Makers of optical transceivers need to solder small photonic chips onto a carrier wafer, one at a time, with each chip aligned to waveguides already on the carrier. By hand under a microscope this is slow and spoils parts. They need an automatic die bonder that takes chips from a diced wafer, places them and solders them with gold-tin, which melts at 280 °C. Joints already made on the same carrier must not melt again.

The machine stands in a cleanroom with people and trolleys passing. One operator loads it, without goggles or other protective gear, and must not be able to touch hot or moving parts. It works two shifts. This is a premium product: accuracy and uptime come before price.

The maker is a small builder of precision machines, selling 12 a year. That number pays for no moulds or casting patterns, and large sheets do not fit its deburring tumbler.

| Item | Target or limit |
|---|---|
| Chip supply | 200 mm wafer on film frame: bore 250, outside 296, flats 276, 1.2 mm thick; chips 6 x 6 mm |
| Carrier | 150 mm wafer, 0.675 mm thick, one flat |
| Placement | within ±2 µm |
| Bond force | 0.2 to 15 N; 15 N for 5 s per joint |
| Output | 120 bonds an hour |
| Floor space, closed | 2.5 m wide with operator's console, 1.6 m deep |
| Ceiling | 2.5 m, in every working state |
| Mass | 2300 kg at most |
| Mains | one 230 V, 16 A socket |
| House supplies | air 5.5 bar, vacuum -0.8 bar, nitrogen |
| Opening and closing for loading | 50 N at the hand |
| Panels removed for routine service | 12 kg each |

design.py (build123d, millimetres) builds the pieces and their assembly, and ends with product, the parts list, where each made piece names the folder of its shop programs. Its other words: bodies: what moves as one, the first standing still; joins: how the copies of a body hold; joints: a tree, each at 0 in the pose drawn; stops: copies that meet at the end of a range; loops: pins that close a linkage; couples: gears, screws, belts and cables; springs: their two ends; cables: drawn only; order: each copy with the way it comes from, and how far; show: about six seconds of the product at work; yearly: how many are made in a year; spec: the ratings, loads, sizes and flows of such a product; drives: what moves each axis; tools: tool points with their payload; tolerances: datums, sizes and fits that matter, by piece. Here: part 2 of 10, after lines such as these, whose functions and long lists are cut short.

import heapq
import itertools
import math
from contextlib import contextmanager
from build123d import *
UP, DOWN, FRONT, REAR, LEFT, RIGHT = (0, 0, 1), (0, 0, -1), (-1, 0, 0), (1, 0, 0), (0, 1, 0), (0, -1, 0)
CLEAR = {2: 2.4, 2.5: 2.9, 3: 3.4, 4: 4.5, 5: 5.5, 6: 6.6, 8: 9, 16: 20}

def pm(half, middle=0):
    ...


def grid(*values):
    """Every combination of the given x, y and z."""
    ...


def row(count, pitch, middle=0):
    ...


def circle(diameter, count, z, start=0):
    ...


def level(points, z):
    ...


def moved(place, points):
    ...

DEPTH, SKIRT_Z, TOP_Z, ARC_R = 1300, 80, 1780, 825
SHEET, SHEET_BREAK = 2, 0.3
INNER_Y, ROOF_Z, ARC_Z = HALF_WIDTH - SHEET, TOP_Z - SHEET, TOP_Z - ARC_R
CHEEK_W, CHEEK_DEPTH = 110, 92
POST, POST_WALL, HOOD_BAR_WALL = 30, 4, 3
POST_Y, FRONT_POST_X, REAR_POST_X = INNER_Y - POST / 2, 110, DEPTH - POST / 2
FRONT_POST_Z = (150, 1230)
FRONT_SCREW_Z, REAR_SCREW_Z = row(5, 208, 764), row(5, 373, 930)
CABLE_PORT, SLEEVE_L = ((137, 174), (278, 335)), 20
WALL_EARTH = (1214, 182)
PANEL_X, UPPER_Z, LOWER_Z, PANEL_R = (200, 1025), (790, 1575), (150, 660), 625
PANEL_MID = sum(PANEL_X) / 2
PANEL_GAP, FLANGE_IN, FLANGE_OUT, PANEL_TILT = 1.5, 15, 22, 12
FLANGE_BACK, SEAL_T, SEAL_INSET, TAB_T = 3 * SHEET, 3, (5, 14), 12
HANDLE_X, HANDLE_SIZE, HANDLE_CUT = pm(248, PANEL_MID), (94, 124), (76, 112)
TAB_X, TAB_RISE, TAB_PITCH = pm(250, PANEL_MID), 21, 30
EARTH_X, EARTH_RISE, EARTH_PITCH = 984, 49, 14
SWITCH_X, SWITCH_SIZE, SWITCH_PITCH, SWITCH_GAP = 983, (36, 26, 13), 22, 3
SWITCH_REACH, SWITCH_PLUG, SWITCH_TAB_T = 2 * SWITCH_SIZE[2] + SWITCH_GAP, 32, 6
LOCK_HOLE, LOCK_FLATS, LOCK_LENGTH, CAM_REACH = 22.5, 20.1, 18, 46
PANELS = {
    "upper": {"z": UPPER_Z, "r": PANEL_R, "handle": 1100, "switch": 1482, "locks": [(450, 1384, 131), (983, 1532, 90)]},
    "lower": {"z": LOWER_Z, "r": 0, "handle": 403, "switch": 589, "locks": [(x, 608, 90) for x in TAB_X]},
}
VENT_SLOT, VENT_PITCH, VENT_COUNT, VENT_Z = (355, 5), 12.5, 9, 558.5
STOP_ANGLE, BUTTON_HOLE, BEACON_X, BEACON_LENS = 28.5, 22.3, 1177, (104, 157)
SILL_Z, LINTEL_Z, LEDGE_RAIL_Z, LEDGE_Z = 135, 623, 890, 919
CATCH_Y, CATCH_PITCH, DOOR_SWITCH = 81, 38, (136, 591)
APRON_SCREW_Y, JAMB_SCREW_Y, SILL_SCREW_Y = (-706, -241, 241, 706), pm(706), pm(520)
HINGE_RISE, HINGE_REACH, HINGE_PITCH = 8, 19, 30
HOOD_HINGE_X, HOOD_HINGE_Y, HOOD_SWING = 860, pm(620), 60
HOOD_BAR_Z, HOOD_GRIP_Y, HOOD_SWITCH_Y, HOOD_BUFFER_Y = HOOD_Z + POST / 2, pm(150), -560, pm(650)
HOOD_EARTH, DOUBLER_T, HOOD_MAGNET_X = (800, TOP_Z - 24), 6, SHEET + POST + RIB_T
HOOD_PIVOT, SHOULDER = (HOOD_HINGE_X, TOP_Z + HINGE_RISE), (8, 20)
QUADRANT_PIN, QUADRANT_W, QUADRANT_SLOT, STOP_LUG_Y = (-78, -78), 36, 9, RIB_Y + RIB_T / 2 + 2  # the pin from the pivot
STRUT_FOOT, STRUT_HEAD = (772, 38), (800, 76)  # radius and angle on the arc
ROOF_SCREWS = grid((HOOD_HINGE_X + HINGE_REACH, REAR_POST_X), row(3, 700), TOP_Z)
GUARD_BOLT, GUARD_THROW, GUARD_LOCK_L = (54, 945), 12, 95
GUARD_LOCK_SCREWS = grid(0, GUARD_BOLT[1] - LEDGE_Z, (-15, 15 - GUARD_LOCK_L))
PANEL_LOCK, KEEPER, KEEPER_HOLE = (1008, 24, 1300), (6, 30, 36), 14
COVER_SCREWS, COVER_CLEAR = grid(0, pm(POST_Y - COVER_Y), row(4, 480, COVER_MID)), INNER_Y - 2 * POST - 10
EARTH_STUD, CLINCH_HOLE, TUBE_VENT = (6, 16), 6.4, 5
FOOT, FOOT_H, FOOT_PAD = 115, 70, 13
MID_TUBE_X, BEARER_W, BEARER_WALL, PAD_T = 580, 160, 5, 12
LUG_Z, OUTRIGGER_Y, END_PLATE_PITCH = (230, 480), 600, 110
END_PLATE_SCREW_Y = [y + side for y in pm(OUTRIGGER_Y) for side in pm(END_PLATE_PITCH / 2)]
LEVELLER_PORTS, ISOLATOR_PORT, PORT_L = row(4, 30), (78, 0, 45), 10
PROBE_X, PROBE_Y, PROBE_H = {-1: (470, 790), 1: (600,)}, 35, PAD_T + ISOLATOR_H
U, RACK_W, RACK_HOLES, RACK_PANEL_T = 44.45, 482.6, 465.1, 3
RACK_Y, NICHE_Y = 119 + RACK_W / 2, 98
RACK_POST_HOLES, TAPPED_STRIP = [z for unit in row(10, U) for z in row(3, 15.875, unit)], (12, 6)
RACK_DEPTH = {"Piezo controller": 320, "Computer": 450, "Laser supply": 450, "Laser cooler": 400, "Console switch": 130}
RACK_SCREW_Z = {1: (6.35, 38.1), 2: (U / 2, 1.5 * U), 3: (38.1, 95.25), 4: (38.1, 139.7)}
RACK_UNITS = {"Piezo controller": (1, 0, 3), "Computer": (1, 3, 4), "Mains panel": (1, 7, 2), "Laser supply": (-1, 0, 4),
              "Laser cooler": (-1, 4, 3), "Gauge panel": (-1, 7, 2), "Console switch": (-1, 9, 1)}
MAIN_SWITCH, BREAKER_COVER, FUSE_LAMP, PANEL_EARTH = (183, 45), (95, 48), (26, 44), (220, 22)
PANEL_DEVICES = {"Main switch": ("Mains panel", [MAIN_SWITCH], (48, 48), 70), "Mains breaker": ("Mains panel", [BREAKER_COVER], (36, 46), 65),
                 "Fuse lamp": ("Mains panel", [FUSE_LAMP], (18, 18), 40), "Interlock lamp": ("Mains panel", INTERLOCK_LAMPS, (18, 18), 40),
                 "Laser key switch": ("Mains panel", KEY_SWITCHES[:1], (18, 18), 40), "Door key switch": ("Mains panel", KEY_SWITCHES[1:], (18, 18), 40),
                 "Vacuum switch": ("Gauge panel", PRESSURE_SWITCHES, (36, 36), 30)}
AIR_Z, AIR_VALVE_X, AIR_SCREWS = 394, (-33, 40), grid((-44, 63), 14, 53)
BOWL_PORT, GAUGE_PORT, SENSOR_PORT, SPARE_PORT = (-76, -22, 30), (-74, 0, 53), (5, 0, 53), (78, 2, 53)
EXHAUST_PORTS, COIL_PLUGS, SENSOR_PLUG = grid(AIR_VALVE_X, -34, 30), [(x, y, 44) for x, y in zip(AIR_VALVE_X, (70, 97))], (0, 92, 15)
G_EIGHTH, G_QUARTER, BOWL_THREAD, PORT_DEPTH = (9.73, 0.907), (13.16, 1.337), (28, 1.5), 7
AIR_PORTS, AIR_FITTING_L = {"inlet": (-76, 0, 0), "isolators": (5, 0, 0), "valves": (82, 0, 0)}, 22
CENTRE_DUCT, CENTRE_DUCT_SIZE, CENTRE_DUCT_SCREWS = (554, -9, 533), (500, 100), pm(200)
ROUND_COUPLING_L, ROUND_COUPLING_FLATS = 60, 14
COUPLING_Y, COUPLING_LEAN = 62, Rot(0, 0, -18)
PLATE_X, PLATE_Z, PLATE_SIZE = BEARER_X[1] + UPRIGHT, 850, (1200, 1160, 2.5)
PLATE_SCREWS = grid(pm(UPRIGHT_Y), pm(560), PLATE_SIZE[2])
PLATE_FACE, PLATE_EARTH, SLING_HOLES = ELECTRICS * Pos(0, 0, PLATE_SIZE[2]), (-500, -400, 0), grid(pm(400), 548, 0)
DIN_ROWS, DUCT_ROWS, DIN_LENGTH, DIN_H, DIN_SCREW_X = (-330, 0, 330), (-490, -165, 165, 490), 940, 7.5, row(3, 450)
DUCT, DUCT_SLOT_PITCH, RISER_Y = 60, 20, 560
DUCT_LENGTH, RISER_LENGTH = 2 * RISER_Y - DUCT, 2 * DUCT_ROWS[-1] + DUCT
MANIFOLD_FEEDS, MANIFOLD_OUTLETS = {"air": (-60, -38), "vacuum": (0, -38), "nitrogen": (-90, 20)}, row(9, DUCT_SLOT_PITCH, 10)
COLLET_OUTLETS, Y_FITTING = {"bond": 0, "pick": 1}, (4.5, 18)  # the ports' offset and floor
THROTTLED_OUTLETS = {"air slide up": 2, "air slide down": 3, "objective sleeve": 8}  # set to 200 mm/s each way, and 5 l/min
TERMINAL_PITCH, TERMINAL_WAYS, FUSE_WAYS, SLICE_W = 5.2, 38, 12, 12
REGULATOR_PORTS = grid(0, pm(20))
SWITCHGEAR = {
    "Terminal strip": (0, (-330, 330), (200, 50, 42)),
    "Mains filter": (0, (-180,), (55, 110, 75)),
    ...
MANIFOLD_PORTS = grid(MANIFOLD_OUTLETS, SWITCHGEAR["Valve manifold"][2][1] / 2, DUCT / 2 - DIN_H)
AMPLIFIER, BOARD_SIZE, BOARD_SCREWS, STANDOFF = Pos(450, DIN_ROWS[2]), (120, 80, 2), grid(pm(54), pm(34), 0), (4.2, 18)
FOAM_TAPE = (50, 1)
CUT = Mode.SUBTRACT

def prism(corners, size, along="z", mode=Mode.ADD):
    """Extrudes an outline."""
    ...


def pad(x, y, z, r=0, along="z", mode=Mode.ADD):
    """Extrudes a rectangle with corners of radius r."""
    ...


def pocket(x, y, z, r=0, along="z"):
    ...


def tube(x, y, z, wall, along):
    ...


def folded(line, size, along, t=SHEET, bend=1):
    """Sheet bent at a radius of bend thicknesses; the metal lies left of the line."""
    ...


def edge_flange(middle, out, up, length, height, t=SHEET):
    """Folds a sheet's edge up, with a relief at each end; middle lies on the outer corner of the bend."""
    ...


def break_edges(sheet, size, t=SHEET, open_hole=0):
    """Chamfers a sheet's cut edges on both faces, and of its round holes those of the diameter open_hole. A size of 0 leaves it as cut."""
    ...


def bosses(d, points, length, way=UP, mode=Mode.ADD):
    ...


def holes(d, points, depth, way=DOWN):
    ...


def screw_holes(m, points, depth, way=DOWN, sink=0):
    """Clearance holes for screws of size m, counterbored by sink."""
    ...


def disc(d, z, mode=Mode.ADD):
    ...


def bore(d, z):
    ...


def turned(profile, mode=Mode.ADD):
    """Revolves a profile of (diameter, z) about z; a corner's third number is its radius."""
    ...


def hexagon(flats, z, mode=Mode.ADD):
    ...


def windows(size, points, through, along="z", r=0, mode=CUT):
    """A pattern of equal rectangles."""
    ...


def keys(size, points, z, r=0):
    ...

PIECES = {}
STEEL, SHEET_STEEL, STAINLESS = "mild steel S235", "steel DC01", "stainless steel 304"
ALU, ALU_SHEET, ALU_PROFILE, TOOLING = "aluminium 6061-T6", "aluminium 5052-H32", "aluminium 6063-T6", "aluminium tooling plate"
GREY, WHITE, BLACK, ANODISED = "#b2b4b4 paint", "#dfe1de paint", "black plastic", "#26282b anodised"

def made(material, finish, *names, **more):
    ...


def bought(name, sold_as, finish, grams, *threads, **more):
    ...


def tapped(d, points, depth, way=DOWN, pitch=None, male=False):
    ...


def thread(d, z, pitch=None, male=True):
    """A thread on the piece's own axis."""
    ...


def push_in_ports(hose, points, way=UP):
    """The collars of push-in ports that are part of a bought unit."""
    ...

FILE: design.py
def make_height_probe():
    """Stands on a bearer; its plunger feels the underside of the granite"""
    with BuildPart() as part:
        turned([(0, -8), (8, -8), (8, 0), (20, 0), (20, PROBE_H - 25), (6, PROBE_H - 25), (6, PROBE_H - 2), (3, PROBE_H), (0, PROBE_H)])
        hexagon(22, (0, 8))
    return part.part


made(STEEL, WHITE, "Foot plate", "Front leg", "Rear leg", "Cross tube", "Sill tube", "Side tube", "Bearer", "Isolator pad", "Outrigger",
     "End plate", "Post lug", "Sill pad", "Upright")
made(SHEET_STEEL, WHITE, "Floor sheet", "Rack post", "Rack rail", "Duct shelf", "Side tray", "Cross tray")
made(SHEET_STEEL, "#c9c7c5 paint", "Niche floor", "Niche back")
bought("Wedge mount", "levelling wedge mount 115 x 115 x 70, M16 stud", "#9a9d9a paint", 5200, thread(16, (FOOT_H, FOOT_H + 20)), material="cast iron")
bought("Wedge mount pad", "levelling wedge mount 115 x 115 x 70, M16 stud", BLACK, 200)
bought("Air isolator", "membrane air isolator 160 x 98, 6.3 kN at 6 bar", "aluminium", 3500)
bought("Level controller", "three-channel level controller for air isolators, 6 bar, 24 V 6 W", BLACK, 450)
bought("Height probe", "plunger height probe, 10 mm range, 24 V 0.5 W, M8 stud", "stainless steel", 110, thread(8, (0, -8)))
for name, section, grams in (("Leg", "80 x 80", 45), ("Bearer", "160 x 80", 80), ("Upright", "40 x 40", 13), ("Post", "30 x 30", 7)):
    bought(f"{name} plug", f"ribbed tube plug {section}", BLACK, grams, material="LDPE")
PIECES["Clinch nut"] = {"bought": "CLINCH M5"}


# ======== Rack units and air service unit: x to the right, y up, z toward the operator

def rack_screws(units):
    return grid(pm(RACK_HOLES / 2), RACK_SCREW_Z[units], RACK_PANEL_T)


def rack_front(name):
    """A 19-inch front panel, with the case behind it."""
    units = RACK_UNITS[name][2]
    pad(RACK_W, (0.4, units * U - 0.4), (0, RACK_PANEL_T))
    if name in RACK_DEPTH:
        pad(440, (3, units * U - 3), (-RACK_DEPTH[name], 0))
        if units > 1:
            windows((380, 5), grid(0, row(3, 10, units * U - 28)), pm(2, -RACK_DEPTH[name]), r=2)  # air outlets
    screw_holes(6, rack_screws(units), RACK_PANEL_T)
    for panel, points, size, _ in PANEL_DEVICES.values():
        if panel == name:
            windows(size, points, (0, RACK_PANEL_T))


def screw_heads(d, points, height):
    """The cross-recessed heads of a bought unit's own screws."""
    bosses(d, points, height)
    for size in ((0.6 * d, 0.15 * d), (0.15 * d, 0.6 * d)):
        with Locations(*[(x, y, z + height) for x, y, z in points]):
            Box(*size, height, mode=CUT)


def clip_body(size, depth, sheet=RACK_PANEL_T):
    """The body of a snap-in device behind its bezel, with two barbs."""
    pad(size[0] - 0.2, size[1] - 0.2, (-depth, 0))
    for s in pm(1):
        edge = s * size[1] / 2
        prism([(edge - s, -sheet), (edge + s * 0.5, -sheet), (edge - s, -sheet - 8)], size[0] / 3, "x")


def make_tapped_strip():
    """Behind a front post's holes (rack 19)"""
    width, t = TAPPED_STRIP
    with BuildPart() as part:
        pad((0, t), width, 10 * U)
        holes(6, grid(0, 0, RACK_POST_HOLES), t, REAR)
    return part.part


def make_piezo_controller():
    seams, knob = row(7, 50.8, -59), (172, 27, 3)
    with BuildPart() as part:
        rack_front("Piezo controller")
        windows((0.8, 3 * U), grid([*seams, 214], 1.5 * U), (2, 3))
        screw_heads(5, grid([x + side for x in seams[1:] for side in pm(7)] + [207], (6, 127), 3), 2)
        bosses(6, [*moved(Pos(127, 26), circle(22, 4, 3)), (149, 15, 3), (101, 18, 3)], 3)
        bosses(16, [knob], 16)
        holes(2, moved(Pos(*knob), circle(17, 12, 16)), 13)
        bosses(3, grid(101, (94, 103), 3), 1.5)
        pad((86, 101), (42, 80), (3, 45), 2)
        pad((97, 108), (26, 37), (3, 5))
        pocket((98.5, 106.5), (27.5, 35.5), (-3, 5))  # USB B
    return part.part


def make_piezo_display():
    with BuildPart() as part:
        pad(76, 57, (0, 1))
    return part.part


def make_computer():
    with BuildPart() as part:
        rack_front("Computer")
        pad(430, (2, 4 * U - 2), (3, 14), 3)
        pocket((2, 196), (8, 168), (4, 14), 3)  # drive bay
        pocket((-6, -4), (2, 4 * U), (10, 14))
        keys((140, 40), grid(126, row(3, 41.5, 103)), (4, 7))
        pocket((62, 190), (143, 159), (6.2, 7))
        keys((16, 5), [(180, 134)], (7, 8.5))
        windows((4, 16), grid(row(12, 7.4, 148), 27), (0, 4))
        windows((13, 6), grid(77, (21, 30)), (0, 4))
        screw_heads(5, grid(pm(13, 77), 20, 4), 1.5)
        pad((19, 47), (50, 138), (4, 7), 2)
        keys((11, 11), [(31, 122)], (7, 10))
        bosses(17, [(31, 75, 7)], 3)
        bosses(4, grid(39, (93, 103), 7), 2)
        for x in pm(208):
            prism([(12, 14), (166, 14), (160, 42, 10), (18, 42, 10)], pm(6, x), "x")
            pocket(pm(6, x), (30, 148), (14, 32), 0, "x")
        windows((4, 19), grid(row(23, 7.5, -108), row(4, 23, 90)), (8, 14))
    return part.part


def make_mains_panel():
    with BuildPart() as part:
        rack_front("Mains panel")
        screw_holes(4, [(*PANEL_EARTH, 0)], RACK_PANEL_T, UP)
    return part.part


def make_gauge_panel():
    with BuildPart() as part:
        rack_front("Gauge panel")
    return part.part


def quarter_slot(lug, reach, z):
    """Room for a lug that lies along +x to turn a quarter toward +y."""
    pocket((-lug / 2, reach), (-lug / 2, reach), z)


def make_main_switch():
    with BuildPart() as part:
        pad(65, 65, (0, 7), 4)
        clip_body(*PANEL_DEVICES["Main switch"][2:])
        bore(10.1, (-20, 7))
        bore(16, (-24.1, -19.9))
        quarter_slot(4, 16, (3, 7))
    return part.part


def make_main_switch_knob():
    with BuildPart() as part:
        turned([(0, -24), (15, -24), (15, -20), (10, -20), (10, 7.1), (62, 7.1), (60, 24), (50, 24), (48, 13), (0, 13)])
        holes(14, circle(71, 10, 24), 16.9)
        pad((-14, 31), 13, (13, 36), 2)
        holes(6, [(3, 0, 36)], 5)
        screw_heads(5, [(3, 0, 31)], 2)
        pocket((-14, -10), 8, (20, 36))  # takes the padlock
        pad((4, 14), 4, (3.5, 7.1))
    return part.part


def make_mains_breaker():
    with BuildPart() as part:
        pad(46, 58, (0, 14), 2)
        pocket(46, (20, 21), (12, 14))
        clip_body(*PANEL_DEVICES["Mains breaker"][2:])
    return part.part


def make_interlock_lamp():
    with BuildPart() as part:
        pad(25, 25, (0, 3), 1)
        pad(18, 18, (3, 7), 2)
        clip_body(*PANEL_DEVICES["Interlock lamp"][2:])
    return part.part


def make_fuse_lamp():
    return make_interlock_lamp()


def make_laser_key_switch():
    with BuildPart() as part:
        pad(25, 25, (0, 3), 1)
        disc(17, (3, 9))
        pocket(9, 2, (4, 9))
        clip_body(*PANEL_DEVICES["Laser key switch"][2:])
    return part.part


def make_door_key_switch():
    """Its key stays in the lock."""
    with BuildPart() as part:
        add(make_laser_key_switch())
        pad(2, 8, (4, 15))
        pad(4, 20, (14, 34), 6, "x")
        holes(4, [(-2, 0, 29)], 4, REAR)
    return part.part


def make_vacuum_switch():
    with BuildPart() as part:
        pad(44, 44, (0, 9), 3)
        pocket(31, (-5, 16), (8, 9))
        keys((8, 5), grid(row(3, 10), -12), (9, 10), 1)
        clip_body(*PANEL_DEVICES["Vacuum switch"][2:])
    return part.part


def make_console_switch():
    with BuildPart() as part:
        rack_front("Console switch")
        windows((1, U), grid(pm(115), U / 2), (2, 3))
        keys((13, 11), grid((-18, 4, 19), 13), (3, 4), 2)
        bosses(3, grid((-66, -56), 9, 3), 1)
    return part.part


def make_laser_cooler():
    with BuildPart() as part:
        rack_front("Laser cooler")
        keys((12, 82), [(-180, 68)], (3, 4.5), 3)
        screw_heads(5.5, grid((-215, -107, -4, 107, 215), (9, 126), 3) + grid(-180, (22, 114), 3) + [(7, 114, 3)], 1.5)
        bosses(4, grid((32, 45), 115, 3), 2)
    return part.part


def make_laser_supply():
    with BuildPart() as part:
        rack_front("Laser supply")
        screw_heads(8, grid(pm(217), (11, 169), 3), 1.5)
        screw_heads(4, [(-55, 61, 3)], 1)
        bosses(6, grid((-76, -43), 135, 3), 3)
    return part.part


def make_laser_button():
    with BuildPart() as part:
        pad(25, (-13, 28), (0, 2), 1)
        pad(25, 25, (2, 7), 2)
        pocket(21, (16, 26), (1.5, 2))
    return part.part


def make_emission_lens():
    with BuildPart() as part:
        pad(19, 19, (0, 3), 1.5)
    return part.part


def make_laser_on_key():
    return make_emission_lens()


def make_laser_off_key():
    return make_emission_lens()


def make_power_rocker():
    with BuildPart() as part:
        prism([(-11, 0), (11, 0), (11, 2), (0, 2.5), (-11, 6)], 19, "x")
    return part.part


def make_enable_key():
    with BuildPart() as part:
        disc(15, (0, 5))
        pad(3, 18, (5, 24), 1)
    return part.part


def make_laser_blank():
    with BuildPart() as part:
        pad(25, 25, (0, 2), 1)
    return part.part


def make_legend_holder():
    with BuildPart() as part:
        pad(25, 12, (0, 2), 1)
        pocket(21, 8, (1.5, 2))
    return part.part


def make_diode_thermometer():
    legend = make_legend_holder()
    with BuildPart() as part:
        pad(52, 28, (0, 8), 2)
        pocket(38, (-4, 10), (7, 8))
        with Locations((0, 19.5)):
            add(legend)
        keys((8, 5), grid(row(4, 11), -9), (8, 9))
    return part.part


def rack_handle(length):
    with BuildPart() as part:
        prism([(-length / 2, 0), (length / 2, 0), (length / 2, 36, 10), (-length / 2, 36, 10)], 15, "x")
        pocket(15, length - 30, (0, 26))
        windows((2, length - 50), grid(pm(7.5), 0), (26, 36))
    return part.part


def make_cooler_handle():
    return rack_handle(108)


def make_laser_handle():
    return rack_handle(156)


def fan_guard(size, rings):
    """A filter frame whose ribs are a cross and nested diamonds."""
    with BuildPart() as part:
        for reach in rings:
            prism([p[:2] for p in circle(2 * reach + 4, 4, 0)], (6, 9))
            prism([p[:2] for p in circle(2 * reach - 4, 4, 0)], (6, 9), mode=CUT)
        prism([p[:2] for p in circle(24, 4, 0)], (6, 9))
        pad(size, 3, (6, 9))
        pad(3, size, (6, 9))
        pad(size - 4, size - 4, (6, 9), mode=Mode.INTERSECT)
        with BuildSketch():
            RectangleRounded(size, size, 5)
            RectangleRounded(size - 9, size - 9, size / 5, mode=CUT)
        extrude(amount=9)
    return part.part


def fan_mat(size):
    with BuildPart() as part:
        pad(size - 9, size - 9, (0, 6), size / 5)
    return part.part


def make_cooler_fan_guard():
    return fan_guard(65, (26,))


def make_cooler_fan_mat():
    return fan_mat(65)


def make_laser_fan_guard():
    return fan_guard(92, (60, 44, 28))


def make_laser_fan_mat():
    return fan_mat(92)


def make_air_service_unit():
    """Filter regulator, shut-off valve, branch, soft-start valve and distributor in a row."""
    valves = AIR_VALVE_X
    with BuildPart() as part:
        pad(2 * NICHE_Y - 4, 44, (0, 53))
        windows((1, 44), grid((-54, -12, 20, 63), 0), (51, 53))
        bosses(36, [(-76, 22, 30)], 40, LEFT)
        keys((36, 20), grid(valves, 32), (12, 48))
        bosses(4, [(x + side, 42, 44) for x in valves for side in pm(14)], 2, LEFT)
        for x, y, z in COIL_PLUGS:
            pad(pm(10, x), (42, y + 15), (16, z), 2)
        bosses(15, COIL_PLUGS, 6)
        prism([(22, 0), (40, 0), (40, 2), (24, 2, 2), (24, 46), (22, 46)], (62, 95), "x")  # wall bracket
        bosses(18, grid(valves, -22, 30), 12, RIGHT)
        holes(12, grid(valves, 0, 53), 4)
        holes(G_EIGHTH[0], [GAUGE_PORT, SENSOR_PORT, SPARE_PORT], PORT_DEPTH + 1)
        holes(G_EIGHTH[0], EXHAUST_PORTS, PORT_DEPTH + 1, LEFT)
        holes(BOWL_THREAD[0], [BOWL_PORT], PORT_DEPTH + 1, LEFT)
        holes(G_QUARTER[0], AIR_PORTS.values(), PORT_DEPTH + 1, UP)
        screw_holes(5, AIR_SCREWS, 53, sink=8)
    return part.part


def port_stud(size):
    return [(0, -PORT_DEPTH), (size[0], -PORT_DEPTH), (size[0], 0)]


def make_air_fitting():
    with BuildPart() as part:
        turned([*port_stud(G_QUARTER), (14, 0), (14, AIR_FITTING_L), (0, AIR_FITTING_L)])
        hexagon(17, (0, 12))
        bore(6, (-PORT_DEPTH, AIR_FITTING_L))
        bore(8, (AIR_FITTING_L - PORT_L, AIR_FITTING_L))
    return part.part


def make_filter_bowl():
    with BuildPart() as part:
        turned([*port_stud(BOWL_THREAD), (32, 0), (32, 40), (30, 42), (29, 78), (22, 86), (12, 88), (12, 96), (18, 96), (18, 103), (0, 103)])
        turned([(0, -PORT_DEPTH), (23, -PORT_DEPTH), (23, 76), (16, 83), (0, 83)], CUT)
        holes(3, circle(31, 12, 78), 34)
        holes(2, circle(19, 12, 103), 7)
    return part.part


def make_pressure_gauge():
    with BuildPart() as part:
        turned([*port_stud(G_EIGHTH), (14, 0), (14, 8), (46, 8), (46, 31), (42, 31), (42, 29), (0, 29)])
        prism([(-13, -14), (5, 3), (3, 5)], (29, 30))
        with Locations((0, 0, 29)), PolarLocations(17, 11, -45, 297):
            Box(4, 0.8, 0.6, mode=CUT)
    return part.part


def make_silencer():
    with BuildPart() as part:
        turned([*port_stud(G_EIGHTH), (12, 0), (12, 4), (10.5, 4), (9, 26), (0, 26)])
    return part.part


def make_port_plug():
    with BuildPart() as part:
        turned([*port_stud(G_EIGHTH), (8, 0), (8, 9), (0, 9)])
        hexagon(12, (0, 5))
    return part.part


def make_pressure_switch():
    with BuildPart() as part:
        pad(30, (-35, 47), (0, 30), 2)
        disc(G_EIGHTH[0], (-PORT_DEPTH, 0))
        pocket(20, (17, 35), (29, 30))
        bosses(7, [(0, 9, 30), *grid(pm(7), -2, 30)], 1)
        screw_heads(7, grid(pm(10), -29, 30), 1.5)
        holes(2.5, grid(pm(9), 41, 30), 1)
        for d, y in ((8, (47, SENSOR_PLUG[1])), (14, (54, 63)), (12, (63, 84))):  # M12 plug
            bosses(d, [(0, y[0], SENSOR_PLUG[2])], y[1] - y[0], LEFT)
    return part.part


def make_cable_coupling():
    """Two pairs of hooded D-sub plugs, mated and side by side."""
    half = [(16, -44), (16, -16), (19, -14), (19, 14), (16, 16), (16, 38)]
    with BuildPart() as part:
        prism(half + [(-x, y) for x, y in half[::-1]], 30)
        windows((1, 90), [(0, 0)], (13, 15))
        windows((40, 1.5), grid(0, pm(15)), (13, 15))
        windows((5, 10), grid((-17, 0, 17), pm(9)), (12, 15))
    return part.part


def make_round_coupling():
    """An M12 plug and socket, mated."""
    half = [(9, 0.5), (12, 0.5), (12, 11), (13.5, 11), (13.5, 22), (8, ROUND_COUPLING_L / 2), (0, ROUND_COUPLING_L / 2)]
    with BuildPart() as part:
        turned([(d, -z) for d, z in half[::-1]] + half)
        for side in pm(1):
            hexagon(ROUND_COUPLING_FLATS, (side * 0.5, side * 9))
    return part.part


def make_test_plug():
    with BuildPart() as part:
        turned([(0, 0), (5, 0), (5, 6), (6.5, 6), (6.5, 18), (0, 18)])
        hexagon(8, (10, 16))
        bore(5.4, (14, 18))
        bore(3, (0, 14))
    return part.part


def make_cable_clip():
    foot = COUPLING_Y - NICHE_Y
    with BuildPart() as part:
        pad((foot, foot + 2), (-4, 16), (-10, 10))
        pad((foot, -19), (4, 8), (-10, 10))
        for half_width, depth, mode in ((20.5, 33, Mode.ADD), (19, 30, CUT)):
            band = moved(COUPLING_LEAN, [(-half_width, -3), (half_width, -3), (half_width, 3), (-half_width, 3)])
            prism([p[:2] for p in band], depth, mode=mode)
    return part.part


def make_cable_tie():
    with BuildPart() as part:
        pad(19, 3.5, 9, 4.4, "y")
        pad((-3, 2), 5, (3.5, 8))
        pocket(17, 5, 7, 3.4, "y")
    return part.part


LASER, COOLER = "fibre-coupled diode laser 50 W 940 nm, 19 inch 4U, 230 V 400 W", "laser cooler, 19 inch 3U, 230 V 300 W"
PIEZO, AIR_UNIT = "piezo controller, power supply 230 V to 130 V, 60 W, 19 inch 3U", "air service unit G1/4, 10 bar, with two 24 V 2 W valves"
ISOLATOR_SWITCH = "main switch 2-pole 230 V 25 A with detent, lockable"
made(ALU_SHEET, "#cfccc8 paint", "Mains panel", "Gauge panel")
made(STEEL, WHITE, "Tapped strip")
bought("Piezo controller", PIEZO, "#cfccc8 paint", 6000)
bought("Piezo display", PIEZO, "#748562 plastic", 30)
bought("Computer", "industrial computer, 19 inch 4U, 230 V 300 W", "#1b1b1d paint", 16000)
bought("Console switch", "keyboard and video switch, 19 inch 1U, 230 V 10 W", "#1b1b1d paint", 1800)
bought("Main switch", ISOLATOR_SWITCH, "#e3bd22 plastic", 180)
bought("Main switch knob", ISOLATOR_SWITCH, "#c0392b plastic", 30)
bought("Mains breaker", "residual current breaker 230 V 16 A with snap-in cover", "#d8d8d4 plastic", 220)
bought("Interlock lamp", "snap-in lamp 24 V 0.5 W, amber", "#f0a010 plastic", 15)
bought("Fuse lamp", "snap-in lamp 24 V 0.5 W, green", "#10a060 plastic", 15)
bought("Laser key switch", "snap-in key switch 24 V", BLACK, 30)
bought("Door key switch", "snap-in key switch 24 V with key", BLACK, 38)
bought("Vacuum switch", "digital vacuum switch 24 V 1 W with panel adapter", "#c4c4ba plastic", 60)
bought("Laser cooler", COOLER, WHITE, 12000)
bought("Cooler handle", COOLER, "#77797c plastic", 60)
bought("Cooler fan guard", COOLER, BLACK, 15)
bought("Cooler fan mat", COOLER, "#857560 plastic", 2)
bought("Laser supply", LASER, WHITE, 18000)
bought("Laser handle", LASER, "#77797c plastic", 80)
bought("Laser fan guard", LASER, BLACK, 25)
bought("Laser fan mat", LASER, "#857560 plastic", 4)
bought("Laser button", LASER, BLACK, 15)
bought("Emission lens", LASER, "#f2cc0c plastic", 2)
bought("Laser on key", LASER, "#d8d8d4 plastic", 2)
bought("Laser off key", LASER, BLACK, 2)
bought("Power rocker", LASER, "#1f8a70 plastic", 3)
bought("Enable key", LASER, BLACK, 8)
bought("Laser blank", LASER, BLACK, 2)
bought("Legend holder", LASER, BLACK, 1)
bought("Diode thermometer", LASER, BLACK, 30)
AIR_STUD = thread(G_EIGHTH[0], (0, -PORT_DEPTH), G_EIGHTH[1])
bought("Air service unit", AIR_UNIT, BLACK, 1300, tapped(G_EIGHTH[0], [GAUGE_PORT, SENSOR_PORT, SPARE_PORT], PORT_DEPTH + 1, DOWN, G_EIGHTH[1]),
       tapped(G_EIGHTH[0], EXHAUST_PORTS, PORT_DEPTH + 1, LEFT, G_EIGHTH[1]), tapped(BOWL_THREAD[0], [BOWL_PORT], PORT_DEPTH + 1, LEFT, BOWL_THREAD[1]),
       tapped(G_QUARTER[0], AIR_PORTS.values(), PORT_DEPTH + 1, UP, G_QUARTER[1]))
bought("Air fitting", "push-in fitting G1/4 for 8 mm hose", "nickel", 18, thread(G_QUARTER[0], (0, -PORT_DEPTH), G_QUARTER[1]))
bought("Filter bowl", "filter bowl with drain", "clear", 50, thread(BOWL_THREAD[0], (0, -PORT_DEPTH), BOWL_THREAD[1]))
bought("Pressure gauge", "pressure gauge 10 bar, G1/8", "#6a6d70 plastic", 70, AIR_STUD)
bought("Silencer", "sintered silencer G1/8", "brass", 12, AIR_STUD)
bought("Port plug", "hexagon plug G1/8", "brass", 10, AIR_STUD)
bought("Pressure switch", "electronic pressure switch 10 bar, 24 V 1 W, G1/8", "aluminium", 120, AIR_STUD)
bought("Cable clip", "self-adhesive cable clip with strap", BLACK, 3, material="PA6")
bought("Cable tie", "cable tie 3.5 x 100", BLACK, 0.3, material="PA6")
bought("Cable coupling", "D-sub 15 plug and socket with metal hoods", "nickel", 120)
bought("Round coupling", "M12 plug and socket, 5 poles", "nickel", 40)
bought("Test plug", "SMA plug on a coaxial lead", "brass", 3)


# ======== Electrical plate: x across, y up, z toward the rear covers

def rail_and_duct_screws(z):
    return grid(DIN_SCREW_X, DIN_ROWS + DUCT_ROWS, z) + grid(pm(RISER_Y), DIN_SCREW_X, z)


def make_mounting_plate():
    width, height, t = PLATE_SIZE
    with BuildPart() as part:
        pad(width, height, (0, t), 5)
        for side in pm(1):
            edge_flange((0, side * height / 2, 0), (0, side, 0), UP, DIN_LENGTH, 25, t)
        screw_holes(5, PLATE_SCREWS, t)
        holes(4, rail_and_duct_screws(t), t)
        holes(20, SLING_HOLES, t, UP)
        holes(EARTH_STUD[0], [PLATE_EARTH], t, UP)
        holes(STANDOFF[0], moved(AMPLIFIER, BOARD_SCREWS), t, UP)
    return part.part


def make_din_rail():
    half = [(13.5, 0), (13.5, DIN_H - 1), (17.5, DIN_H - 1), (17.5, DIN_H), (12.5, DIN_H), (12.5, 1)]
    with BuildPart() as part:
        prism(half + [(-y, z) for y, z in half[::-1]], DIN_LENGTH, "x")
        windows((15, CLEAR[4]), grid(DIN_SCREW_X, 0), (0, 1), r=2)
    return part.part


def slotted_duct(length, width, screws, branches=()):
    """A duct with slotted walls; at each branch, given by its place and side, the fingers are broken out."""
    with BuildPart() as part:
        pad(length, width, (0, DUCT))
        pocket(length, width - 4, (1, DUCT - 2))
        pocket(length, width - 16, (DUCT - 2, DUCT))
        windows((DUCT_SLOT_PITCH / 2, DUCT - 10), grid(row(2 * ((length - 20) // (2 * DUCT_SLOT_PITCH)) + 1, DUCT_SLOT_PITCH), DUCT / 2), width, "y")
        for x, side in branches:
            pocket(pm(DUCT / 2 - 3, x), pm(3, side * width / 2), pm(DUCT / 2 - 5, DUCT / 2))
        windows((15, CLEAR[4]), grid(screws, 0), (0, 1), r=2)
    return part.part


def duct_lid(length, width):
    lip = width / 2 - 8
    with BuildPart() as part:
        pad(length, width, (0, 1.5))
        for s in pm(1):
            prism([(s * (lip + y), z) for y, z in ((-1.5, 0), (-0.1, 0), (-0.1, -2), (0.5, -2), (-0.8, -5), (-1.5, -5))], length, "x")
    return part.part


def make_wiring_duct():
    return slotted_duct(DUCT_LENGTH, DUCT, DIN_SCREW_X)


def make_mounting_tape():
    """An elastic bond, as the duct grows more than the granite."""
    with BuildPart() as part:
        pad(DUCT_LENGTH - 10, FOAM_TAPE[0], (-FOAM_TAPE[1], 0))
    return part.part


def make_wiring_duct_lid():
    return duct_lid(DUCT_LENGTH, DUCT)


def make_riser_duct():
    return slotted_duct(RISER_LENGTH, DUCT, DIN_SCREW_X, grid(DUCT_ROWS, 1))


def make_riser_duct_lid():
    return duct_lid(RISER_LENGTH, DUCT)


def make_centre_duct():
    return slotted_duct(*CENTRE_DUCT_SIZE, CENTRE_DUCT_SCREWS, grid(CENTRE_DUCT_SCREWS[0], pm(1)))


def make_centre_duct_lid():
    return duct_lid(*CENTRE_DUCT_SIZE)


def rail_case(name, shoulder=1):
    """A case that clips on a 35 mm rail (IEC 60715), as deep as that share of the device; gives the device's size."""
    width, height, depth = SWITCHGEAR[name][2]
    pad(width, height, (0, shoulder * depth))
    for s in pm(1):
        prism([(s * 17.55, 0), (s * 17.55, -1), (s * 17, -1), (s * 18, -4), (s * 19, -4), (s * 19, 0)], width, "x")
    return width, height, depth


def stepped_case(name, poles):
    """A case with a screw for each pole in its two shoulders."""
    width, height, depth = rail_case(name, 0.7)
    pad(width, 0.6 * height, (0.7 * depth, depth))
    holes(5, grid(row(poles, width / poles), pm(0.4 * height), 0.7 * depth), 4)
    return width, height, depth


def network_sockets(points, z):
    windows((12, 10), points, (z - 12, z))


def power_supply(name):
    with BuildPart() as part:
        width, height, depth = rail_case(name)
        for side in pm(1):
            windows((4, 30), grid(row(int(width // 9), 8), pm(18, depth - 42)), pm(3, side * height / 2), "y")  # vents
            pad(44, pm(7, side * (height / 2 - 9)), (depth, depth + 8))
            holes(5, grid(row(4, 10), side * (height / 2 - 9), depth + 8), 4)
        holes(4, grid(pm(8), 20, depth), 2)  # lamp and trimmer
    return part.part


def motor_drive(name):
    """A heat sink along one side; display, bus sockets and encoder socket in front."""
    with BuildPart() as part:
        width, height, depth = rail_case(name)
        windows((24, 6), grid(width / 2, row(int(depth // 9) - 5, 9, depth / 2 + 18)), height, "y")
        pocket(pm(7, -6), pm(6, 0.38 * height), (depth - 1, depth))
        network_sockets(grid(-6, pm(8, 0.15 * height)), depth)
        prism([(-11, -0.4 * height, 2), (-1, 2 - 0.4 * height, 2), (-1, 30 - 0.4 * height, 2), (-11, 32 - 0.4 * height, 2)], (depth, depth + 6))
    return part.part


def make_terminal_strip():
    ways = row(TERMINAL_WAYS, TERMINAL_PITCH)
    with BuildPart() as part:
        width, height, depth = rail_case("Terminal strip")
        pocket(width, 10, (depth - 5, depth))  # channel for the bridges
        windows((3.5, 6), grid(ways, pm(15)), (depth - 6, depth))
        windows((0.4, height), grid(row(TERMINAL_WAYS + 1, TERMINAL_PITCH), 0), (depth - 1, depth))
    return part.part


def make_mains_filter():
    with BuildPart() as part:
        stepped_case("Mains filter", 3)
    return part.part


def make_circuit_breaker():
    with BuildPart() as part:
        width, _, depth = stepped_case("Circuit breaker", 2)
        prism([(-4, depth), (6, depth), (12, depth + 7), (8, depth + 9)], width - 4, "x")
    return part.part


def make_end_clamp():
    with BuildPart() as part:
        stepped_case("End clamp", 1)
    return part.part


def make_contactor():
    with BuildPart() as part:
        _, _, depth = stepped_case("Contactor", 5)
        pocket(16, 14, (depth - 4, depth))
        pad(12, (0, 6), (depth - 4, depth))  # the armature's flag
    return part.part


def make_logic_supply():
    return power_supply("Logic supply")


def make_drive_supply():
    return power_supply("Drive supply")


def make_safety_relay():
    with BuildPart() as part:
        _, _, depth = stepped_case("Safety relay", 4)
        bosses(3, grid(-5, row(4, 9), depth), 1)  # lamps
    return part.part


def make_heater_controller():
    with BuildPart() as part:
        _, _, depth = stepped_case("Heater controller", 6)
        pocket(36, (2, 24), (depth - 1, depth))
        keys((7, 7), grid(row(4, 10), -14), (depth, depth + 1))
    return part.part


def make_motion_controller():
    """A processor module and twelve slices of inputs and outputs."""
    slices = row(12, SLICE_W, 56)
    with BuildPart() as part:
        width, height, depth = rail_case("Motion controller", 0.75)
        pad((-width / 2, slices[0] - SLICE_W / 2), height, (0, depth))
        network_sockets(grid(-112, row(4, 20)), depth)
        windows((3, 70), grid(row(9, 7, -58), 0), (depth - 4, depth))  # vents
        windows((0.6, height), [(x + SLICE_W / 2, 0) for x in slices], pm(1, 0.75 * depth))
        windows((8, 7), grid(slices, row(4, 18, -8)), pm(5, 0.75 * depth))
    return part.part

def make_valve_manifold():
    """Nine valves on a base; the feeds face the rear, the outlets the duct above."""
    with BuildPart() as part:
        width, height, depth = rail_case("Valve manifold", 0.55)
        keys((DUCT_SLOT_PITCH - 2, 72), grid(MANIFOLD_OUTLETS, 14), (0, depth))
        holes(5, grid(MANIFOLD_OUTLETS, 36, depth), 2)  # hand overrides
        screw_heads(8, [(MANIFOLD_OUTLETS[k], 0, depth) for k in THROTTLED_OUTLETS.values()], 6)  # throttle needles
        pad(width, (-height / 2, -26), (0, depth))
        keys((16, 30), [MANIFOLD_FEEDS["nitrogen"]], (0, depth))
        push_in_ports(8, level(MANIFOLD_FEEDS.values(), depth))
        holes(5, MANIFOLD_PORTS[:len(COLLET_OUTLETS)], 6, RIGHT)
        push_in_ports(4, MANIFOLD_PORTS[len(COLLET_OUTLETS):], LEFT)
    return part.part


def make_nitrogen_regulator():
    with BuildPart() as part:
        _, _, depth = rail_case("Nitrogen regulator")
        push_in_ports(8, level(REGULATOR_PORTS, depth))
        disc(22, (depth, depth + 20))
        holes(4, circle(24, 8, depth + 20), 14)
    return part.part


def make_servo_drive():
    return motor_drive("Servo drive")


def make_bond_amplifier():
    """A linear stage, which holds the few milliamperes of a light touchdown as well as the full force."""
    return motor_drive("Bond amplifier")


def make_fuse_block():
    with BuildPart() as part:
        width, height, depth = rail_case("Fuse block", 0.7)
        ways = row(FUSE_WAYS, width / FUSE_WAYS)
        keys((width / FUSE_WAYS - 1, height / 2), grid(ways, 0), (0, depth))
        holes(3, grid(ways, pm(0.4 * height), 0.7 * depth), 4)
    return part.part


def make_y_fitting():
    """Screws into a valve's outlet, so that a vacuum switch feels the collet's line."""
    offset, floor = Y_FITTING
    with BuildPart() as part:
        disc(5, (-4, PORT_L))
        hexagon(8, (0, 5))
        pad(4 * offset, 2 * offset, (PORT_L, floor + PORT_L), 4)
        bore(2.5, (-4, floor - 2))
        pocket(2 * offset + 2.5, 2.5, (floor - 4, floor - 2))
        holes(2.5, grid(pm(offset), 0, floor), 3)
        holes(4, grid(pm(offset), 0, floor), PORT_L, UP)
    return part.part


def make_stepper_drive():
    return motor_drive("Stepper drive")


def make_amplifier_board():
    """A current-regulated bridge for the needles' voice coil, and six dimmers for the lights."""
    length, width, t = BOARD_SIZE
    with BuildPart() as part:
        pad(length, width, (0, t), 3)
        holes(3.2, BOARD_SCREWS, t, UP)
    return part.part


def make_standoff():
    return ring(3, STANDOFF[0], (0, STANDOFF[1]))


made("galvanised steel DX51D", "zinc steel", "Mounting plate")
made("FR4", "#1d6b3c plastic", "Amplifier board")
bought("Mounting tape", "double-sided acrylic foam tape 50 x 1", "black rubber", None, material="foam")
PIECES["Standoff"] = {"bought": f"STANDOFF M3x{STANDOFF[1]}"}
bought("DIN rail", "top-hat rail 35 x 7.5", "zinc steel", 320)
for name, length, width in (("Wiring", DUCT_LENGTH, DUCT), ("Riser", RISER_LENGTH, DUCT), ("Centre", *CENTRE_DUCT_SIZE)):
    bought(f"{name} duct", f"slotted wiring duct {width} x {DUCT}, {length} long", "grey plastic", None, material="PVC")
    bought(f"{name} duct lid", f"snap-on lid for wiring duct, {width} wide, {length} long", "grey plastic", None, material="PVC")
bought("End clamp", "screw end clamp for top-hat rail", "grey plastic", 14, material="PA6")
bought("Nitrogen regulator", "precision pressure regulator 0.05 to 2 bar with rail foot", "aluminium", 260)
bought("Terminal strip", f"terminal blocks 2.5 mm2, {TERMINAL_WAYS} ways", "grey plastic", 350)
bought("Mains filter", "mains filter 230 V 16 A", "aluminium", 500)
bought("Circuit breaker", "circuit breaker 2-pole 230 V 10 A", "#d8d8d4 plastic", 230)
bought("Contactor", "contactor 230 V 16 A, coil 24 V 4 W", "grey plastic", 320)
bought("Logic supply", "power supply 230 V to 24 V 10 A", "aluminium", 700)
bought("Drive supply", "power supply 230 V to 48 V 20 A", "aluminium", 1900)
bought("Safety relay", "two-channel safety relay 24 V 2 W", "#e3bd22 plastic", 190)
bought("Heater controller", "three-zone temperature controller with solid state relays, limiter and low-temperature contact, 230 V 4 A", "grey plastic", 300)
bought("Motion controller", "motion controller with digital, analogue, encoder and bridge inputs, 24 V 20 W", "#d8d8d4 plastic", 1200)
bought("Valve manifold", "valve manifold, nine valves 24 V 1 W, with lockable needle throttles for air slide and purge, and a vacuum sensor on the chuck's outlet",
       "aluminium", 1100, tapped(5, MANIFOLD_PORTS[:len(COLLET_OUTLETS)], 6, RIGHT))
bought("Servo drive", "three-axis servo drive 48 V 3 x 5 A", "#33475b paint", 2500)
bought("Bond amplifier", "linear current amplifier 48 V 2 A, 1 mA resolution", "#33475b paint", 900)
bought("Fuse block", "fuse terminal block: seven fuses for 24 V, five for 48 V", "grey plastic", 220)
bought("Y fitting", "swivelling push-in Y fitting M5 for 4 mm hose", BLACK, 6, thread(5, (0, -4)))
bought("Stepper drive", "stepper drive 48 V 2 A", "#33475b paint", 300)


# ======== Cabinet frames

def on_arc(radius, angle):
    """x and z of a point on the front arc; the angle rises from the front."""
    return ARC_R - radius * math.cos(math.radians(angle)), ARC_Z + radius * math.sin(math.radians(angle))


WALL_RUN = [on_arc(705, angle) for angle in (40, 50, 65, 80)] + [(1050, 1650)]  # the stop button's lead


def hinge_screw_y():
    return [y + side for y in HOOD_HINGE_Y for side in pm(HINGE_PITCH / 2)]


def cross_rail():
    tube(POST, 2 * POST_Y - POST, POST, POST_WALL, "y")


def make_front_post():
    with BuildPart() as part:
        tube(POST, POST, FRONT_POST_Z, POST_WALL, "z")
        holes(8, grid(0, -POST / 2, FRONT_SCREW_Z), POST, LEFT)  # one thread through both walls
        screw_holes(8, grid(-POST / 2, 0, LUG_Z), POST, REAR, sink=POST - POST_WALL)
    return part.part


def make_lintel():
    with BuildPart() as part:
        cross_rail()
        holes(5, grid(-POST / 2, APRON_SCREW_Y, 0), POST_WALL, REAR)
        holes(4, grid(-5, [y + side for y in pm(CATCH_Y) for side in pm(CATCH_PITCH / 2)], -POST / 2), POST_WALL, UP)
    return part.part


def make_ledge_rail():
    with BuildPart() as part:
        cross_rail()
        holes(5, grid(-POST / 2, APRON_SCREW_Y, 0), POST_WALL, REAR)
    return part.part


def make_sill():
    """Slot profile 30 x 30, slot 8."""
    slot = [(-4, 15), (-4, 13), (-8, 13), (-8, 10.5), (-4, 6.5), (4, 6.5), (8, 10.5), (8, 13), (4, 13), (4, 15)]
    with BuildPart() as part:
        pad(POST, 2 * INNER_Y, POST, 2, "y")
        for angle in range(0, 360, 90):
            prism([p[:2] for p in moved(Rot(0, 0, angle), slot)], 2 * INNER_Y, "y", CUT)
        screw_holes(6, grid(-POST / 2, SILL_SCREW_Y, 0), POST, REAR)
        holes(5, grid(-POST / 2, JAMB_SCREW_Y, 0), POST, REAR)
    return part.part


def make_switch_tab():
    with BuildPart() as part:
        pad(SWITCH_SIZE[0], (-10, 40), (-SWITCH_TAB_T, 0), 3)
        holes(4, grid(pm(SWITCH_PITCH / 2), 0, 0), SWITCH_TAB_T)
    return part.part


def make_hood_switch_tab():
    with BuildPart() as part:
        pad(SWITCH_SIZE[0], (LEDGE_Z - HOOD_BAR_Z, 12), (-SWITCH_TAB_T, 0))
        holes(4, grid(pm(SWITCH_PITCH / 2), 0, 0), SWITCH_TAB_T)
    return part.part


def make_rear_post():
    with BuildPart() as part:
        tube(POST, POST, (SKIRT_Z, ROOF_Z), POST_WALL, "z")
        chamfer(part.faces().filter_by(Plane.XY).edges(), SHEET_BREAK)
        holes(5, grid(0, -POST / 2, REAR_SCREW_Z), POST, LEFT)
        holes(5, grid(POST / 2, 0, sorted({p[2] for p in COVER_SCREWS})), POST_WALL, FRONT)
    return part.part


def make_middle_post():
    with BuildPart() as part:
        tube(POST, 2 * POST, (SKIRT_Z + POST, ROOF_Z - POST), POST_WALL, "z")
        holes(5, grid(POST / 2, pm(POST / 2), sorted({p[2] for p in COVER_SCREWS})), POST_WALL, FRONT)
    return part.part


def make_bottom_rail():
    with BuildPart() as part:
        cross_rail()
        screw_holes(6, grid(POST / 2, END_PLATE_SCREW_Y, 0), POST, FRONT, sink=POST - POST_WALL)
    return part.part


def make_top_rail():
    with BuildPart() as part:
        cross_rail()
        holes(5, grid(0, sorted({p[1] for p in ROOF_SCREWS}), POST / 2), POST_WALL)
    return part.part


def make_hinge_rail():
    with BuildPart() as part:
        add(make_top_rail())
        screw_holes(6, grid(0, hinge_screw_y(), POST / 2), POST)
    return part.part


def make_roof_rail():
    with BuildPart() as part:
        tube((0, REAR_POST_X - HOOD_HINGE_X - HINGE_REACH), POST, POST, POST_WALL, "x")
    return part.part


def make_stop_lug():
    """Hangs under the hinge rail and carries the pin in the hood's quadrant; the origin lies on the hood's pivot"""
    (x, z), (front, back), root = QUADRANT_PIN, pm(10, HINGE_REACH), ROOF_Z - POST - HOOD_PIVOT[1]
    with BuildPart() as part:
        prism([(front, root), (front, z + 12, 10), (x - 12, z + 12, 10), (x - 12, z - 12, 10), (back, z - 12, 20), (back, root)], PAD_T, "y")
        holes(6, [(x, -PAD_T / 2, z)], PAD_T, LEFT)
    return part.part


made(STEEL, GREY, "Front post", "Lintel", "Ledge rail", "Switch tab", "Hood switch tab", "Rear post", "Middle post", "Bottom rail", "Top rail", "Hinge rail",
     "Roof rail", "Stop lug")
made(ALU_PROFILE, "aluminium", "Sill")


# ======== Side walls and service panels: sheets lie about y = 0 and serve both sides

def arched(x, z, r, grow=0):
    """A rectangle whose upper front corner is an arc."""
    return [(x[0] - grow, z[0] - grow), (x[1] + grow, z[0] - grow), (x[1] + grow, z[1] + grow), (x[0] - grow, z[1] + grow, r and r + grow)]


def opening(name, grow=0):
    return arched(PANEL_X, PANELS[name]["z"], PANELS[name]["r"], grow)


def sheet_holes(d, points):
    holes(d, [(p[0], -SHEET / 2, p[1]) for p in points], SHEET, LEFT)


def earth_holes(x, z):
    sheet_holes(CLEAR[6], [(x, z)])
    sheet_holes(CLEAR[4], [(x - EARTH_PITCH, z)])


def make_side_wall(edge_break=SHEET_BREAK):
    with BuildPart() as part:
        prism(arched((0, DEPTH), (SKIRT_Z, TOP_Z), ARC_R), SHEET, "y")
        for name in PANELS:
            prism(opening(name), SHEET, "y", CUT)
        pocket(CABLE_PORT[0], SHEET, CABLE_PORT[1], 1, "y")
        sheet_holes(CLEAR[8], grid(FRONT_POST_X, FRONT_SCREW_Z))
        sheet_holes(CLEAR[5], grid(REAR_POST_X, REAR_SCREW_Z))
        earth_holes(*WALL_EARTH)
        break_edges(part, edge_break)
    return part.part


def make_cable_sleeve():
    (x0, x1), (z0, z1) = CABLE_PORT
    with BuildPart() as part:
        tube(x1 - x0 + 3, z1 - z0 + 3, (-SLEEVE_L, 0), 1.5, "z")
    return part.part


def make_port_brush():
    (x0, x1), (z0, z1) = CABLE_PORT
    with BuildPart() as part:
        pad(x1 - x0 + 3, z1 - z0 + 3, (-SLEEVE_L - 5, -SLEEVE_L), 2)
        pocket(30, 12, (-SLEEVE_L - 5, -SLEEVE_L), 3)  # where the bristles part
    return part.part


def service_panel(name):
    panel = PANELS[name]
    bottom = panel["z"][0]
    prism(opening(name, -PANEL_GAP), SHEET, "y")
    windows(HANDLE_CUT, grid(HANDLE_X, panel["handle"]), SHEET, "y")
    for x, z, angle in panel["locks"]:
        with BuildSketch(Plane.XZ) as lock_hole, Locations((x, z)):
            Circle(LOCK_HOLE / 2)
            Rectangle(LOCK_FLATS, LOCK_FLATS, rotation=angle, mode=Mode.INTERSECT)
        extrude(lock_hole.sketch, SHEET, both=True, mode=CUT)
    sheet_holes(CLEAR[4], [(x + side, bottom + TAB_RISE) for x in TAB_X for side in pm(TAB_PITCH / 2)])
    sheet_holes(CLEAR[4], grid(SWITCH_X, pm(SWITCH_PITCH / 2, panel["switch"])))
    earth_holes(EARTH_X, bottom + EARTH_RISE)


def make_upper_panel(edge_break=SHEET_BREAK):
    with BuildPart() as part:
        service_panel("upper")
        break_edges(part, edge_break)
    return part.part


def make_lower_panel(edge_break=SHEET_BREAK):
    with BuildPart() as part:
        service_panel("lower")
        windows(VENT_SLOT, grid(PANEL_MID, row(VENT_COUNT, VENT_PITCH, VENT_Z)), SHEET, "y", 2)
        break_edges(part, edge_break)
    return part.part


def opening_frame(name, outside, inside, t=SHEET):
    with BuildPart() as part:
        prism(opening(name, outside), t, "y")
        prism(opening(name, inside), t, "y", CUT)
    return part.part


def opening_spacer(name):
    """Its sill stands behind the panel's bottom edge, which turns on it as the panel tilts out."""
    bottom = PANELS[name]["z"][0]
    with BuildPart() as part:
        add(opening_frame(name, FLANGE_OUT + 2, PANEL_GAP))
        pad((PANEL_X[0] - PANEL_GAP, PANEL_X[1] + PANEL_GAP), SHEET, (bottom - PANEL_GAP, bottom + SEAL_INSET[0] - 0.2))
    return part.part


def make_upper_spacer():
    return opening_spacer("upper")


def make_lower_spacer():
    return opening_spacer("lower")


def make_upper_seal():
    return opening_frame("upper", -SEAL_INSET[0], -SEAL_INSET[1], SEAL_T)


def make_lower_seal():
    return opening_frame("lower", -SEAL_INSET[0], -SEAL_INSET[1], SEAL_T)


def make_upper_flange():
    return opening_frame("upper", FLANGE_OUT, -FLANGE_IN)


def make_lower_flange():
    return opening_frame("lower", FLANGE_OUT, -FLANGE_IN)


def make_switch_bracket():
    """Reaches from the stop flange to behind the panel's safety switch."""
    edge, foot = PANEL_X[1] - SWITCH_X, SHEET - FLANGE_BACK
    with BuildPart() as part:
        folded([(edge + FLANGE_OUT - 2, foot), (edge - 4, foot), (edge - 4, -SWITCH_REACH), (-13, -SWITCH_REACH)], SWITCH_SIZE[0], "y")
        holes(4, grid(0, pm(SWITCH_PITCH / 2), -SWITCH_REACH), SHEET)
    return part.part


def make_guard_lock_bracket():
    """A shelf on the upper stop flange, on which the panel's guard lock stands."""
    shelf, middle = -GUARD_LOCK_SCREWS[0][1], FLANGE_BACK - PANEL_LOCK[1]
    with BuildPart() as part:
        folded([(shelf, middle - 16), (shelf, 0), (shelf - 24, 0)], GUARD_LOCK_L - 8, "x")
        screw_holes(5, grid(pm(GUARD_LOCK_L / 2 - 15), shelf, middle), SHEET, RIGHT)
    return part.part


def make_lock_keeper():
    """Stands behind an upper panel and takes the guard lock's bolt."""
    t, width, reach = KEEPER
    with BuildPart() as part:
        prism([(-width / 2, -reach, 5), (width / 2, -reach, 5), (width / 2, 0), (-width / 2, 0)], t, "x")
        holes(KEEPER_HOLE, [(-t / 2, 0, SHEET - PANEL_LOCK[1])], t, REAR)
    return part.part


def make_panel_tab():
    """Stands on the stop flange and hooks behind it; the slope lets the panel tilt out."""
    ledge, heel, tilt = FLANGE_IN - TAB_RISE, PANEL_GAP - TAB_RISE, math.radians(PANEL_TILT)
    behind, slope = SHEET - FLANGE_BACK / math.cos(tilt) - 0.2, (ledge - heel) * math.tan(tilt)
    with BuildPart() as part:
        prism([(8, 0), (ledge, 0), (ledge, behind - slope, 2.1), (heel, behind), (heel - 4, behind - 2), (heel - 4, -TAB_T, 1), (8, -TAB_T, 1)], TAB_PITCH + 14, "x")
        holes(4, grid(pm(TAB_PITCH / 2), 0, 0), TAB_T)
    return part.part


def make_cheek(edge_break=SHEET_BREAK):
    x, z = on_arc(ARC_R + 1, STOP_ANGLE)
    with BuildPart() as part:
        prism([(0, SKIRT_Z), (SHEET, SKIRT_Z), (SHEET, ROOF_Z, ARC_R - SHEET), (DEPTH, ROOF_Z), (DEPTH, TOP_Z), (0, TOP_Z, ARC_R)], CHEEK_W, "y")
        holes(BUTTON_HOLE, [(x, 0, z)], 6, (ARC_R - x, 0, ARC_Z - z))
        holes(BUTTON_HOLE, [(BEACON_X, 0, TOP_Z)], SHEET)
        break_edges(part, edge_break)
    return part.part


def make_cheek_plate(edge_break=SHEET_BREAK):
    end, shoulder = HOOD_HINGE_X - 2, FRONT_POST_Z[1] + 10
    with BuildPart() as part:
        prism(arched((SHEET, end), (SKIRT_Z, ROOF_Z), ARC_R - SHEET), SHEET, "y")
        prism(arched((CHEEK_DEPTH, DEPTH), (0, TOP_Z - CHEEK_DEPTH), ARC_R - CHEEK_DEPTH), SHEET, "y", CUT)
        pocket((CHEEK_DEPTH, ARC_R), SHEET, (SKIRT_Z, shoulder))
        sheet_holes(CLEAR[6], [on_arc(*STRUT_FOOT)])
        break_edges(part, edge_break)
    return part.part


def make_cheek_doubler():
    """Spreads the gas spring's thrust over the cheek plate"""
    radius, angle = STRUT_FOOT
    x, z = on_arc(radius, angle)
    with BuildPart() as part:
        prism([(*on_arc(r, angle + a), 5) for r, a in ((radius - 30, -4), (radius + 35, -3), (radius + 35, 3), (radius - 30, 4))], DOUBLER_T, "y")
        holes(6, [(x, -DOUBLER_T / 2, z)], DOUBLER_T, LEFT)
    return part.part


def make_tie_mount():
    with BuildPart() as part:
        pad(25, 25, (-2, 0), 2)
        pad(5, 10, (-12, -2), 3, "x")
        holes(6, [(-3, 0, -7)], 6, REAR)
    return part.part


def barrel(left, right, z, mode=Mode.ADD):
    """Extrudes an outline between two arcs; each is its x, its bulge and its height."""
    arcs = [[(x - bulge, -height / 2), (x, 0), (x - bulge, height / 2)] for x, bulge, height in (left, right)]
    edges = [Edge.make_three_point_arc(*arc) for arc in arcs] + [Edge.make_line(arcs[0][k], arcs[1][k]) for k in (0, 2)]
    with BuildSketch(Plane.XY.offset(z[0])) as outline:
        make_face(edges)
        fillet(outline.vertices(), 3)
    extrude(outline.sketch, z[1] - z[0], dir=UP, mode=mode)


def make_recessed_handle():
    """Barrel-shaped bezel with a flap; the grip lies toward +x."""
    w, h = HANDLE_SIZE
    with BuildPart() as part:
        barrel((-w / 2, -5, h), (w / 2, 6, h), (0, 5))
        chamfer(part.edges().group_by(Axis.Z)[-1], 1)
        barrel((4 - w / 2, -4, h - 16), (21, 5, h - 28), (1.5, 5), CUT)
        barrel((26, 4, h - 38), (w / 2 - 3, 3, h - 40), (4, 5), CUT)
        clip_body(HANDLE_CUT, 22, SHEET)
    return part.part
